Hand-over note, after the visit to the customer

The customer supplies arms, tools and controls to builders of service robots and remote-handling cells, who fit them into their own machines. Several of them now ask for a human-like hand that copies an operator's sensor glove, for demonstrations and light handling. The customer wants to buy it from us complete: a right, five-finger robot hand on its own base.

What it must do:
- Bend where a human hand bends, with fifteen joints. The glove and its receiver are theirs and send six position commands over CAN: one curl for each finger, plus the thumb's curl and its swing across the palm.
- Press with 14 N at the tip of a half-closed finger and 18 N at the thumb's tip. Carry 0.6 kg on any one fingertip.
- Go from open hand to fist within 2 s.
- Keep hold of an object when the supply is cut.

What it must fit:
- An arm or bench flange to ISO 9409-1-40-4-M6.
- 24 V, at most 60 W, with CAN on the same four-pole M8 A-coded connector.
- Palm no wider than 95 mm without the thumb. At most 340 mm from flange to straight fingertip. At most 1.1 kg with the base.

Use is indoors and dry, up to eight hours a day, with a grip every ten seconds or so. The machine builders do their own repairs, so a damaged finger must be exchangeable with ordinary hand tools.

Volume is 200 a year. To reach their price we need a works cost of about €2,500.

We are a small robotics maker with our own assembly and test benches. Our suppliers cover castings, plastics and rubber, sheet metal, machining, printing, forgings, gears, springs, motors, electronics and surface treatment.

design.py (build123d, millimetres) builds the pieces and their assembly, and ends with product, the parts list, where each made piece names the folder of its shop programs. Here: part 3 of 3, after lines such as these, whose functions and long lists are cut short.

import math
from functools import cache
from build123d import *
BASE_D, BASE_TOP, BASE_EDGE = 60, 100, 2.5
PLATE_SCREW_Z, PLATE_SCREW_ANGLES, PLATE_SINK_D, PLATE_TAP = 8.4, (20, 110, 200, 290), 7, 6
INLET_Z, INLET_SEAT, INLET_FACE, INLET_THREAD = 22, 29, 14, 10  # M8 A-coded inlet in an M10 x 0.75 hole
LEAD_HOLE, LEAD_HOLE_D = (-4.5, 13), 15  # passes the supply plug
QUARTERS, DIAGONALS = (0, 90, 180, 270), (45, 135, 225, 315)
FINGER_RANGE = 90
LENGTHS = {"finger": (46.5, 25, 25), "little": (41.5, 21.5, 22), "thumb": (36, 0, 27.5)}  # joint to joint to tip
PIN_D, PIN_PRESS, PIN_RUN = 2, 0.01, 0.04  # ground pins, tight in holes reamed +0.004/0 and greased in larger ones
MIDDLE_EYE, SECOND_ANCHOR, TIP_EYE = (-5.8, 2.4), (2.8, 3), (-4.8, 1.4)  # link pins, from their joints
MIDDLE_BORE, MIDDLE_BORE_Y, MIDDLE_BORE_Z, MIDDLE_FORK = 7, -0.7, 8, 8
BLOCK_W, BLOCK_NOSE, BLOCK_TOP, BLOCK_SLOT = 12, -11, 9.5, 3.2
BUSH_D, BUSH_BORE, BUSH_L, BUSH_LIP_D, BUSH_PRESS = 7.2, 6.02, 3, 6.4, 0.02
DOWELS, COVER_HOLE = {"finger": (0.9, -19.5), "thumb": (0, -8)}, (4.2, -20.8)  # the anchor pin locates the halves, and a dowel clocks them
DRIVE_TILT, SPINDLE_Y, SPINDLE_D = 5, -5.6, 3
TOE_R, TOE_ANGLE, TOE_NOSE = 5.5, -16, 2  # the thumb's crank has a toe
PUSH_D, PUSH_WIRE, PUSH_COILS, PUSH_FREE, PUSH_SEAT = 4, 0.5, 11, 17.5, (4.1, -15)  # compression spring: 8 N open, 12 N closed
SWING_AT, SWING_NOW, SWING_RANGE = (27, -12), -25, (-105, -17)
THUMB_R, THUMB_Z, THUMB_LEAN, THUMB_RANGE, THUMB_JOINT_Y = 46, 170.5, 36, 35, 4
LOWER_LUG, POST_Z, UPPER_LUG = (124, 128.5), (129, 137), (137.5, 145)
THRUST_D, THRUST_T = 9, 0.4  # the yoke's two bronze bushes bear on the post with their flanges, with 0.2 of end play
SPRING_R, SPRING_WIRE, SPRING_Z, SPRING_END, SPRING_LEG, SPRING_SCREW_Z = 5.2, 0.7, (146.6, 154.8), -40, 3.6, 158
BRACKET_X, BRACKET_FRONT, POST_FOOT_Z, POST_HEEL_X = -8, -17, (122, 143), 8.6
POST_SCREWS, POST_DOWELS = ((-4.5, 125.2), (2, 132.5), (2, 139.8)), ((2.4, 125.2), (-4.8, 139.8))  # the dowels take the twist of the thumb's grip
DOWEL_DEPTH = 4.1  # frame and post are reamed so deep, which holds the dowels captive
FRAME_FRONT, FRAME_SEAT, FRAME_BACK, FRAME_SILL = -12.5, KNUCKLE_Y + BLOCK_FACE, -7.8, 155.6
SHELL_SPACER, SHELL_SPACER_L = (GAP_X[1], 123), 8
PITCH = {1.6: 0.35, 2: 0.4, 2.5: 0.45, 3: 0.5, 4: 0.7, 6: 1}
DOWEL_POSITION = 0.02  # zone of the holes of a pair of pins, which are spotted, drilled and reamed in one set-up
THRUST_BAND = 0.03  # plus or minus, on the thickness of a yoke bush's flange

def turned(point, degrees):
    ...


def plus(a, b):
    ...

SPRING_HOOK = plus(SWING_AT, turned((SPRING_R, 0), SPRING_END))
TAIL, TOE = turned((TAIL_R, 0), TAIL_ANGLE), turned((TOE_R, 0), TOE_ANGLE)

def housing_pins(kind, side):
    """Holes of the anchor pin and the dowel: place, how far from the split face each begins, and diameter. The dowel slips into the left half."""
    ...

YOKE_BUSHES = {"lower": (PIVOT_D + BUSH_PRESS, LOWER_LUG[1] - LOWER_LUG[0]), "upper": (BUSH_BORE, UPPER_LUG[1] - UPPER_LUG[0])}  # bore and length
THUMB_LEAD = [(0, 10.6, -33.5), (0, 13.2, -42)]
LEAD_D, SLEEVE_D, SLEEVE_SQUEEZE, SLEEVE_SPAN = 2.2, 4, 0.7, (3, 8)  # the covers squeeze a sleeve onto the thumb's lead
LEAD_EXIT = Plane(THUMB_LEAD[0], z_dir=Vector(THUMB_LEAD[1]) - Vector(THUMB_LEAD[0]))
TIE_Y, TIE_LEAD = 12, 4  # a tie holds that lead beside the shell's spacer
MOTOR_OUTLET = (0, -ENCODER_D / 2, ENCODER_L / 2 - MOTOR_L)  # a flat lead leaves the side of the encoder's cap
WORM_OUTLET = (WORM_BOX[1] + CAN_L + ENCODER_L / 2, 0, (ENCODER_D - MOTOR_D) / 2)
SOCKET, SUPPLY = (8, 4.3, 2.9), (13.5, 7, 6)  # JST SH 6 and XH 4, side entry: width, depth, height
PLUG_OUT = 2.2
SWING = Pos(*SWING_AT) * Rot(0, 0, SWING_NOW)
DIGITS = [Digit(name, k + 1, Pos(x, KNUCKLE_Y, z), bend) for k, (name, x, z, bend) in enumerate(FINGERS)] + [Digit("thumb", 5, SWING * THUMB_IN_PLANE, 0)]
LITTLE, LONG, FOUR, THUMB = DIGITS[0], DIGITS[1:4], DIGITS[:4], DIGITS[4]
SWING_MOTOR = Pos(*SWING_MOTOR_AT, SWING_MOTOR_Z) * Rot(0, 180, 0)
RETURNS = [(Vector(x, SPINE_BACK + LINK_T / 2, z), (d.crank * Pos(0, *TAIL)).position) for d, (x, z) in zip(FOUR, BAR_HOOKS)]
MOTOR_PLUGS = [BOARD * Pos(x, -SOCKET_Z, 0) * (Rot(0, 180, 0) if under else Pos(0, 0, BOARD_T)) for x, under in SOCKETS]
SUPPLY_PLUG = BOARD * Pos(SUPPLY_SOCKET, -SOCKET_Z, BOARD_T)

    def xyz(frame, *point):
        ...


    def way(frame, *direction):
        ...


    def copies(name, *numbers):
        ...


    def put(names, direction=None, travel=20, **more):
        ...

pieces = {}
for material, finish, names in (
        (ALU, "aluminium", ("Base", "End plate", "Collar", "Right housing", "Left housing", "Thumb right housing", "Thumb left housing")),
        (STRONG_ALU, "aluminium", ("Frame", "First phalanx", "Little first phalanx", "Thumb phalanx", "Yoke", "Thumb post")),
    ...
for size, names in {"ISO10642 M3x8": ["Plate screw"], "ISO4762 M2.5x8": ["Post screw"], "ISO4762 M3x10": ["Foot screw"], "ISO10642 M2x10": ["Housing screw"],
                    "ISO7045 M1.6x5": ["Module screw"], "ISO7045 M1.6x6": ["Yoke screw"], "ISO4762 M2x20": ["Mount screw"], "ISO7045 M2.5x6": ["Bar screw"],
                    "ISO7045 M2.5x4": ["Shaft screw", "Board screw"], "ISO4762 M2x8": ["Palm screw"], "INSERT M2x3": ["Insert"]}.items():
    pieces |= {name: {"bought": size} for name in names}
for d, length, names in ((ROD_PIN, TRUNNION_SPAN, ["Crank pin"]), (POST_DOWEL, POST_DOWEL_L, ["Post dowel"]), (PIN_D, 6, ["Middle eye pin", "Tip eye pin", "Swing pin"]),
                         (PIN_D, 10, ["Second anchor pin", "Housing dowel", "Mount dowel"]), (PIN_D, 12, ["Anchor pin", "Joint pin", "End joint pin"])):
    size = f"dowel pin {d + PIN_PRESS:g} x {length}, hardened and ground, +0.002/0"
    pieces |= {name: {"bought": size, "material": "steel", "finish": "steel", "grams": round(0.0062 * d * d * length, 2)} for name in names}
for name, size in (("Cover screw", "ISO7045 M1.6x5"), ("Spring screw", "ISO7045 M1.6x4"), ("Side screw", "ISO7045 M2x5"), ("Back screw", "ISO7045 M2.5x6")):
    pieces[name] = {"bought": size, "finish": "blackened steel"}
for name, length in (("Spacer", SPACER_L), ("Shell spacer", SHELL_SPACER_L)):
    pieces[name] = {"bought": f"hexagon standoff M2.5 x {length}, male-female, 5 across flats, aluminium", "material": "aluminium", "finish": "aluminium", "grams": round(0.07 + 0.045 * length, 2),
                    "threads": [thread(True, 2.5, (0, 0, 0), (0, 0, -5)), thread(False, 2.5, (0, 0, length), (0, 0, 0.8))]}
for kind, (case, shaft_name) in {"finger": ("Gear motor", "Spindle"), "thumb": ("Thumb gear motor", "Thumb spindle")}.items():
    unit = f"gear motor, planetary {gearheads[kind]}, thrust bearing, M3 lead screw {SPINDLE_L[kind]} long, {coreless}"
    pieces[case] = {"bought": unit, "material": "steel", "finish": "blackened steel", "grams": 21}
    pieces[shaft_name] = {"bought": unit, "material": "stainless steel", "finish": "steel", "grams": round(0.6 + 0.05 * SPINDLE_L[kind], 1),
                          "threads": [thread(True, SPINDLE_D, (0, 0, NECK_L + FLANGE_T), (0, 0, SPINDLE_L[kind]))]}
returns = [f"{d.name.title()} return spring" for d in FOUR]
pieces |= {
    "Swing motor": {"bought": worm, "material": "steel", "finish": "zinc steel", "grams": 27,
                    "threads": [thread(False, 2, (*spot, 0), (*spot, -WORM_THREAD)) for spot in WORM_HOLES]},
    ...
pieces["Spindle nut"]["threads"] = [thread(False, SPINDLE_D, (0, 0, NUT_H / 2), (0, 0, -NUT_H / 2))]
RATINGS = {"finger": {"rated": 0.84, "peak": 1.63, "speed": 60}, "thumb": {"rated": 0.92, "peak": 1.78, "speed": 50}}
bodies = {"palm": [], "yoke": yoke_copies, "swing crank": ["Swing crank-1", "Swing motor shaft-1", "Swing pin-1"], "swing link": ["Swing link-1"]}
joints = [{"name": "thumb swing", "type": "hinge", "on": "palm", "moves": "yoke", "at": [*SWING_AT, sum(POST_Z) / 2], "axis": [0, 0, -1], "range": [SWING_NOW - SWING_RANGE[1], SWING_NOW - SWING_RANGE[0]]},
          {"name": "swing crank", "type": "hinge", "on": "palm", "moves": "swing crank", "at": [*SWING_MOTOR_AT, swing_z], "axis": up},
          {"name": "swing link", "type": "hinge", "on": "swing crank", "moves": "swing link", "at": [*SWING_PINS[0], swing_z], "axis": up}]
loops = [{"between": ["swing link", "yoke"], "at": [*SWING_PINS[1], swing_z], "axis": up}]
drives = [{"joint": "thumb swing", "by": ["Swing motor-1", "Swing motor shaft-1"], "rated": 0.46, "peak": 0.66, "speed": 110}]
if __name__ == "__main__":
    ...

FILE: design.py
    # Inserts are knurled and set hot, plugs latch by a friction ramp, and all screws in metal get threadlocker
    joins = [*([name, "Thumb post-1", "press"] for name in ("Bush-11", "Swing shaft-1", *copies("Mount dowel", 1, 2))), ["Bush-12", "Motor mount-1", "press"],
             *([name, "Yoke-1", "press"] for name in ("Lower yoke bush-1", "Upper yoke bush-1", "Swing pin-2")), ["Swing pin-1", "Swing crank-1", "press"],
             *([name, "Frame-1", "press"] for name in copies("Post dowel", 1, 2)), *([name, "Palm shell-1", "press"] for name in copies("Insert", 1, 2, 3)),
             *([f"Motor socket-{k}", "Board-1", "solder"] for k in range(1, 7)), *([f"Motor plug-{k}", f"Motor socket-{k}", "press"] for k in range(1, 7)),
             ["Supply socket-1", "Board-1", "solder"], ["Supply plug-1", "Supply socket-1", "press"],
             ["Cable tie-1", "Shell spacer-1", "tie"], *(["Lead sleeve-1", f"{half} thumb cover-1", "clamp"] for half in ("Front", "Rear"))]
    springs = [{"copy": "Swing spring-1", "from": ["palm", [*SPRING_HOOK, SPRING_Z[1] + 4.2]], "to": ["yoke", xyz(SWING, SPRING_R, 0, UPPER_LUG[1] - SPRING_LEG + 0.6)]},
               {"copy": "Thumb spring-1", "from": ["yoke", xyz(THUMB.block, 0, *PUSH_SEAT)], "to": ["thumb first phalanx", xyz(THUMB.block, 0, TOE[0], TOE[1] - TOE_NOSE)]},
               *({"copy": f"{name}-1", "from": ["palm", list(low)], "to": [f"{d.name} first phalanx", list(high)]} for d, name, (low, high) in zip(FOUR, returns, RETURNS))]
    couples, tools, digit_groups = [], [], []
    for d in DIGITS:
        k, n, carrier = d.number, d.name, "yoke" if d.thumb else "palm"
        own = lambda name: f"Little {name.lower()}-1" if d is LITTLE else f"{name}-{k - 1}"
        variant = lambda name: f"Thumb {name.lower()}-1" if d.thumb else f"{name}-{k}"
        motor, lead_screw, lever, screw_nut = variant("Gear motor"), variant("Spindle"), variant("Crank"), f"Spindle nut-{k}"
        phalanx, long_link, tip_body, rubber = ("Thumb phalanx-1", "Thumb link-1", "Thumb core-1", "Thumb tip-1") if d.thumb else (own("First phalanx"), own("First link"), f"Tip core-{k}", own("Fingertip"))
        axle = "Thumb knuckle shaft-1" if d.thumb else f"Knuckle shaft-{k}"
        halves, pair, dowels = [variant("Right housing"), variant("Left housing")], (2 * k - 1, 2 * k), [f"Anchor pin-{k}", f"Housing dowel-{k}"]
        rods = copies("Thumb drive rod", 1, 2) if d.thumb else copies("Drive rod", *pair)
        across, back = way(d.root, 1, 0, 0), way(d.root, -1, 0, 0)
        hinge = lambda name, on, moves, at, **more: joints.append({"name": f"{n} {name}", "type": "hinge", "on": on, "moves": f"{n} {moves}", "at": at, "axis": across, **more})
        bodies[carrier] += [*halves, *copies("Housing screw", *pair), *copies("Bush", *pair), motor, *dowels]
        bodies |= {f"{n} first phalanx": [phalanx, axle, lever, f"Crank pin-{k}", f"Joint pin-{k}"], f"{n} spindle": [lead_screw], f"{n} nut": [screw_nut], f"{n} rods": rods,
                   f"{n} first link": [long_link], f"{n} tip": [tip_body, rubber, f"Tip eye pin-{k}"]}
        hinge("knuckle", carrier, "first phalanx", xyz(d.root, 0, 0, 0), range=[-d.bend, (THUMB_RANGE if d.thumb else FINGER_RANGE) - d.bend])
        hinge("rods", f"{n} first phalanx", "rods", xyz(d.drive, 0, *d.crank_pin))
        hinge("first link", carrier, "first link", xyz(d.root, 0, *d.anchor))
        joints += [{"name": f"{n} nut", "type": "slide", "on": carrier, "moves": f"{n} nut", "at": xyz(d.nut, 0, 0, 0), "axis": way(d.drive, 0, 0, 1)},
                   {"name": f"{n} spindle", "type": "hinge", "on": carrier, "moves": f"{n} spindle", "at": xyz(d.motor, 0, 0, 0), "axis": way(d.drive, 0, 0, 1)}]
        loops.append({"between": [f"{n} rods", f"{n} nut"], "at": xyz(d.nut, 0, 0, 0), "axis": across})
        couples.append({"follows": f"{n} spindle", "drive": f"{n} nut", "ratio": -360 / PITCH[SPINDLE_D], "between": [lead_screw, screw_nut]})
        drives.append({"joint": f"{n} knuckle", "by": [motor, lead_screw], **RATINGS[d.module]})
        tools.append({"on": rubber, "at": xyz(d.tip, 0, -5, 17), "payload_kg": 0.6})
        joins += [*([f"Bush-{b}", half, "press"] for b, half in zip(pair, halves)), *([dowels[0], half, "press"] for half in halves), [dowels[1], halves[0], "press"],
                  [f"Crank pin-{k}", lever, "press"], [f"Joint pin-{k}", phalanx, "press"],
                  [f"Tip eye pin-{k}", tip_body, "press"], [rubber, tip_body, "overmould"]]
        side, other, axial = way(d.block, 1, 0, 0), way(d.block, -1, 0, 0), way(d.drive, 0, 0, 1)
        tip_steps = [put(tip_body), put(rubber, way(d.tip, 0, 0, 1))]  # the rubber is moulded round the core, not pushed on
        # The drive is laid into the right half, which lies on its side; the pins guide the left half down before its screws go in.
        steps = [put(halves[0]), put([f"Bush-{pair[0]}", *dowels], other), put([rods[0], long_link], other),
                 {"group": f"{n} drive", "steps": [put([motor, lead_screw]), put(screw_nut, axial)]}, put(f"@{n} drive", other),
                 {"group": f"{n} crank", "steps": [put(lever), put(f"Crank pin-{k}", side)]}, put(f"@{n} crank", other), put(rods[1], other), *[put("Thumb spring-1", other)] * d.thumb,
                 {"group": f"{n} left half", "steps": [put(halves[1]), put(f"Bush-{pair[1]}", side)]}, put(f"@{n} left half", other), put(copies("Housing screw", *pair), other),
                 put(phalanx, way(d.first_link, 1, 0, 0), 65),
                 *([put(axle, back)] if d.thumb else [put(axle, across), put([f"Shaft screw-{k}", *copies("Phalanx screw", *pair)], back)])]
        if d.thumb:
            joins.append([axle, phalanx, "glue"])  # retaining compound, so that no screw head stands on the thumb's face
            hinge("end joint", f"{n} first phalanx", "tip", xyz(d.tip, 0, 0, 0))
            loops.append({"between": [f"{n} first link", f"{n} tip"], "at": xyz(d.tip, 0, *TIP_EYE), "axis": across})
            steps += [{"group": f"{n} tip", "steps": tip_steps}, put(f"@{n} tip", way(d.tip, 0, 0, 1)), put([f"Joint pin-{k}", f"Tip eye pin-{k}"], across)]
        else:
            link_body, short_link = own("Middle phalanx"), own("Second link")
            bodies[f"{n} first phalanx"] += [f"Second anchor pin-{k}", f"Shaft screw-{k}", *copies("Phalanx screw", *pair)]
            bodies |= {f"{n} middle phalanx": [link_body, f"Middle eye pin-{k}", f"End joint pin-{k}"], f"{n} second link": [short_link]}
            hinge("middle joint", f"{n} first phalanx", "middle phalanx", xyz(d.middle, 0, 0, 0))
            hinge("second link", f"{n} first phalanx", "second link", xyz(d.second_link, 0, 0, 0))
            hinge("end joint", f"{n} middle phalanx", "tip", xyz(d.tip, 0, 0, 0))
            loops += [{"between": [f"{n} first link", f"{n} middle phalanx"], "at": xyz(d.middle, 0, *MIDDLE_EYE), "axis": across},
                      {"between": [f"{n} second link", f"{n} tip"], "at": xyz(d.tip, 0, *TIP_EYE), "axis": across}]
            joins += [[f"Second anchor pin-{k}", phalanx, "press"], [f"Middle eye pin-{k}", link_body, "press"], [f"End joint pin-{k}", link_body, "press"]]
            down_link = way(d.second_link, -1, 0, 0)
            over_link = (d.second_link.position - (d.middle * Pos(0, -2.1, LENGTHS[d.kind][1] - MIDDLE_FORK)).position).normalized()
            steps += [{"group": f"{n} end", "steps": [*tip_steps, put(short_link, down_link), put(f"Tip eye pin-{k}", across), put(link_body, over_link, 40), put(f"End joint pin-{k}", across)]},
                      put(f"@{n} end", way(d.first, 0, -0.5, 1)), put([f"Joint pin-{k}", f"Second anchor pin-{k}", f"Middle eye pin-{k}"], across)]
        digit_groups.append({"group": n, "steps": steps})

    FRONT, BACK, UP, DOWN = (0, -1, 0), (0, 1, 0), (0, 0, 1), (0, 0, -1)
    near, far_side = way(THUMB.root, 1, 0, 0), way(THUMB.root, -1, 0, 0)
    into_lug = lambda name, rise: put(name, path=[[0, 0, rise], way(SWING, -15, 0, 0)])  # each bush is pressed in from inside the fork

    swing_steps = [digit_groups[4], put("Yoke-1"), into_lug("Upper yoke bush-1", -8), into_lug("Lower yoke bush-1", 6),
                   put("@thumb", way(THUMB.root, 0, 1, 0)), put(copies("Yoke screw", 1, 2, 3, 4), way(THUMB.root, 0, -1, 0)),
                   {"group": "post", "steps": [put("Thumb post-1"), put(["Bush-11", *copies("Mount dowel", 1, 2)], UP)]}, put("@post", (-1, 0, 0)),
                   put("Swing shaft-1", UP, 35), put("Swing spring-1", UP), put("Swing crank-1", UP), put("Swing link-1", near), put(copies("Swing pin", 1, 2), UP),
                   {"group": "swing motor", "steps": [put("Motor mount-1"), put("Bush-12", DOWN), put(["Swing motor-1", "Swing motor shaft-1"], UP), put("Swing motor screw-1", DOWN)]},
                   put("@swing motor", UP), put(copies("Mount screw", 1, 2), DOWN, 25),
                   put("Front thumb cover-1", near), put("Lead sleeve-1", far_side), put("Rear thumb cover-1", far_side),
                   put(copies("Cover screw", 1, 2), near), put(copies("Cover screw", 3, 4), far_side)]
    hand_steps = [put("Collar-1"), {"group": "frame", "steps": [put("Frame-1"), put(copies("Post dowel", 1, 2), FRONT)]}, put("@frame", UP), put(copies("Foot screw", 1, 2, 3, 4), DOWN)]
    for d in FOUR:
        hand_steps += [digit_groups[d.number - 1], put(f"@{d.name}", BACK, 110), put(copies("Module screw", *range(4 * d.number - 3, 4 * d.number + 1)), FRONT)]
    hand_steps += [{"group": "thumb unit", "steps": swing_steps}, put("@thumb unit", FRONT, 40), put([*copies("Post screw", 1, 2, 3), "Spring screw-1"], FRONT),
                   put("Spring bar-1", BACK), put(copies("Bar screw", 1, 2), BACK), put([f"{name}-1" for name in returns], BACK),
                   {"group": "palm shell", "steps": [put("Palm shell-1"), put(copies("Insert", 1, 2, 3), BACK)]}, put("@palm shell", FRONT, 90),
                   put(copies("Palm screw", 1, 2, 3), BACK), put([*copies("Spacer", 1, 2, 3), "Shell spacer-1"], BACK),
                   {"group": "board", "steps": [put("Board-1"), put([*copies("Motor socket", 4, 6), "Supply socket-1"], BACK), put(copies("Motor socket", 1, 2, 3, 5), FRONT)]},
                   put("@board", BACK), put(copies("Board screw", 1, 2, 3), BACK), put(copies("Motor plug", *range(1, 7)), DOWN, 8), put("Cable tie-1", in_place="tied")]
    order = [put("End plate-1"), {"group": "base", "steps": [put("Base-1"), put("Inlet-1", BACK)]}, put("@base", UP),
             *(put(f"Plate screw-{k + 1}", (*turned((1, 0), a), 0)) for k, a in enumerate(PLATE_SCREW_ANGLES)),
             {"group": "hand", "steps": hand_steps}, put("@hand", UP), *(put(f"Collar screw-{k + 1}", (*turned((1, 0), a), 0)) for k, a in enumerate(QUARTERS)),
             put("Supply plug-1", DOWN, 8), put("Back shell-1", BACK, 30), put("Side screw-1", (-1, 0, 0)), put("Side screw-2", (1, 0, 0)), put("Back screw-1", BACK)]

    ends = [xyz(place, 0, PLUG_OUT, SOCKET[2] / 2) for place in MOTOR_PLUGS]
    palm = lambda at, direction: ["palm", list(at), list(direction)]
    fixed = lambda body, frame, at, direction: [body, xyz(frame, *at), way(frame, *direction)]
    on_yoke = lambda at, direction: fixed("yoke", THUMB.root, at, direction)
    lead = lambda d, *through: {"d": d, "finish": "black rubber", "through": list(through)}
    FLAT_LEAD, DROP, BAR_DROP = 0.6, 2.6, 2.1  # thickness, the radius of its bends, and of a finger's first bend, in front of the spring bar
    LEAD_FALLS = ((-24, 12, 128), (-7, 9.6, 130.5), (12.2, 7, 130.5), (25, 9, 130.5))  # x and y where each finger's lead hangs, clear of sockets and shell, and z of its bight
    leaving = lambda body, d, turn, bend: [fixed(body, d.motor, MOTOR_OUTLET, FRONT), fixed(body, d.motor, Vector(MOTOR_OUTLET) + (0, -bend, turn * bend), (0, 0, turn))]
    rising = lambda x, y, z, x0, y0, low: [palm((x0, y0, low + DROP), DOWN), palm(((x0 + x) / 2, (y0 + y) / 2, low), (x - x0, y - y0, 0)), palm((x, y, low + DROP), UP), palm((x, y, z), UP)]
    # Rails: 24 V, 2.3 A with all six motors at their limits, from the inlet (3 A) through the supply lead and J7 (3 A) to a 3 A slow fuse, a transistor against reversal, a suppressor and the bridges.
    # 3.3 V, 0.12 A, from a step-down converter behind a diode and a capacitor of its own, for controller, CAN transceiver and encoders. The supply's cut-off is the stop.
    # The 24 V rail has a 47 uF 50 V aluminium electrolytic and four 50 V ceramic capacitors; the suppressor clamps at 42 V.
    # Bridges U1 to U4 drive the little to index motors, U5 the swing motor and U6 the thumb motor, through J1 to J6 (1 A a pole). Their inputs are pulled low while the controller is in reset or blank.
    # Each bridge reports its current to the controller, which holds the mean at 0.4 A at most (U5: 0.3 A) by 100 kHz pulses, and so sets the grip, homes gently and counts each winding's heat.
    # The ripple then peaks at 0.49 A (0.38 A); the bridges trip at 0.63 A (0.5 A), which keeps the mean under these limits if the controller hangs.
    # When the supply drops, the capacitor gives it 20 ms to store the digits' counts; the screws lock, so that these stay true. The swing's angle is read behind its clutch.
    # Each motor has a flat lead of six cores: the winding, 3.3 V, ground and two encoder channels (the swing's: one channel and the angle). The thumb's is gathered into a round sheath from its sleeve on.
    cables = [lead(3, palm((0, INLET_SEAT - 9, INLET_Z), FRONT), palm((-2, 6, 42), UP), palm((*LEAD_HOLE, BASE_TOP), UP), palm((*LEAD_HOLE, 116), UP),
                   palm(xyz(SUPPLY_PLUG, 0, PLUG_OUT, SUPPLY[2] / 2), UP)),
              *(lead(FLAT_LEAD, *leaving("palm", d, -1, BAR_DROP), *rising(*end, *fall)) for d, end, fall in zip(FOUR, ends, LEAD_FALLS)),
              lead(FLAT_LEAD, fixed("palm", SWING_MOTOR, WORM_OUTLET, UP), palm((-23, -6, 135), (0, 1, -0.6)), palm((-22.5, 7, 131.5), (0, 1, 0)),
                   palm((-19, ends[4][1], 131.2), (1, 0, 0)), palm(ends[4], UP)),
              lead(FLAT_LEAD, *leaving("yoke", THUMB, 1, DROP), on_yoke((5, 8.4, -34), UP), on_yoke((2.6, 9.8, -30), (-1, 0.3, 0)), fixed("yoke", THUMB.root * LEAD_EXIT.location, (0, 0, SLEEVE_SPAN[0]), UP)),
              lead(LEAD_D, fixed("yoke", THUMB.root * LEAD_EXIT.location, (0, 0, SLEEVE_SPAN[0]), UP), on_yoke(THUMB_LEAD[1], (0, 0.3, -1)),
                   ["yoke", xyz(SWING, 16, 0, 116), way(SWING, -1, 0, -0.1)], palm((22, -14.5, 121.5), (-0.6, 0.4, 0.6)),
                   palm((SHELL_SPACER[0] + TIE_LEAD, TIE_Y - 1, SHELL_SPACER[1]), (0, 1, 0.1)), palm(ends[5], (0, -0.1, 1)))]

    def dowelled(seat, holes):
        """The face that the piece seats on is datum A; its two pin holes are B and C."""
        return {"general": "ISO 2768-mK", "datums": [seat, *holes], "features": [{"at": at, "position": DOWEL_POSITION} for at in holes]}

    tolerances = {}
    for name, kind, side in (("Right housing", "finger", 1), ("Left housing", "finger", -1), ("Thumb right housing", "thumb", 1), ("Thumb left housing", "thumb", -1)):
        tolerances[name] = dowelled([0, *plus(DOWELS[kind], (0, -PIN_D))], [[side * BLOCK_W / 4, *spot] for spot, *_ in housing_pins(kind, side)])
    for name, side in (("Frame", 1), ("Thumb post", -1)):
        tolerances[name] = dowelled([POST_DOWELS[1][0], FRAME_FRONT, sum(POST_FOOT_Z) / 2], [[x, FRAME_FRONT + side * DOWEL_DEPTH / 2, z] for x, z in POST_DOWELS])
    for name, (bore, length) in YOKE_BUSHES.items():
        flange_r = (THRUST_D + BUSH_D) / 4
        tolerances[f"{name.title()} yoke bush"] = {"general": "ISO 2768-mK", "datums": [[flange_r, 0, 0], [bore / 2, 0, length / 2]],
                                                   "features": [{"at": [flange_r, 0, -THRUST_T], "place": THRUST_BAND}]}

    def pose(swing, thumb, *fingers):
        return {"thumb swing": SWING_NOW - swing, "thumb knuckle": thumb, **{f"{d.name} knuckle": bend - d.bend for d, bend in zip(FOUR, fingers)}}

    product = {
        "name": "Five-finger linkage hand", "yearly": 200, "pieces": pieces, "bodies": bodies, "joins": joins, "joints": joints, "loops": loops, "couples": couples,
        "drives": drives, "tools": tools, "cables": cables, "springs": springs, "order": order, "tolerances": tolerances,
        "show": [{"move": pose(-25, 0, 0, 0, 0, 0), "seconds": 0.8}, {"move": pose(-25, 0, *[FINGER_RANGE] * 4), "seconds": 1.5}, {"move": pose(-25, 0, 0, 0, 0, 0), "seconds": 1.5},
                 {"move": pose(-92, 4, 10, 10, 12, 20), "seconds": 0.8}, {"move": pose(-92, 12, 55, 45, 25, 44), "seconds": 0.8}, {"move": pose(-92, 4, 10, 10, 12, 20), "seconds": 0.8},
                 {"move": pose(-40, 35, 0, 0, 0, 0), "seconds": 0.8}, {"move": pose(SWING_NOW, 0, *(d.bend for d in FOUR)), "seconds": 0.8}],
        "stands": False, "mounted": ["End plate-1"],
        "spec": {"grams": 860, "volts": 24, "watts": 60, "mates": [["End plate-1", "PCD 40"]],
                 "loads": [{"on": "Fingertip-3", "newtons": 14, "way": way(DIGITS[3].tip, 0, 1, 0), "at": xyz(DIGITS[3].tip, 0, -5, 17)},
                           {"on": "Thumb tip-1", "newtons": 18, "way": way(THUMB.tip, 0, 1, 0), "at": xyz(THUMB.tip, 0, -5, 17)}]}}
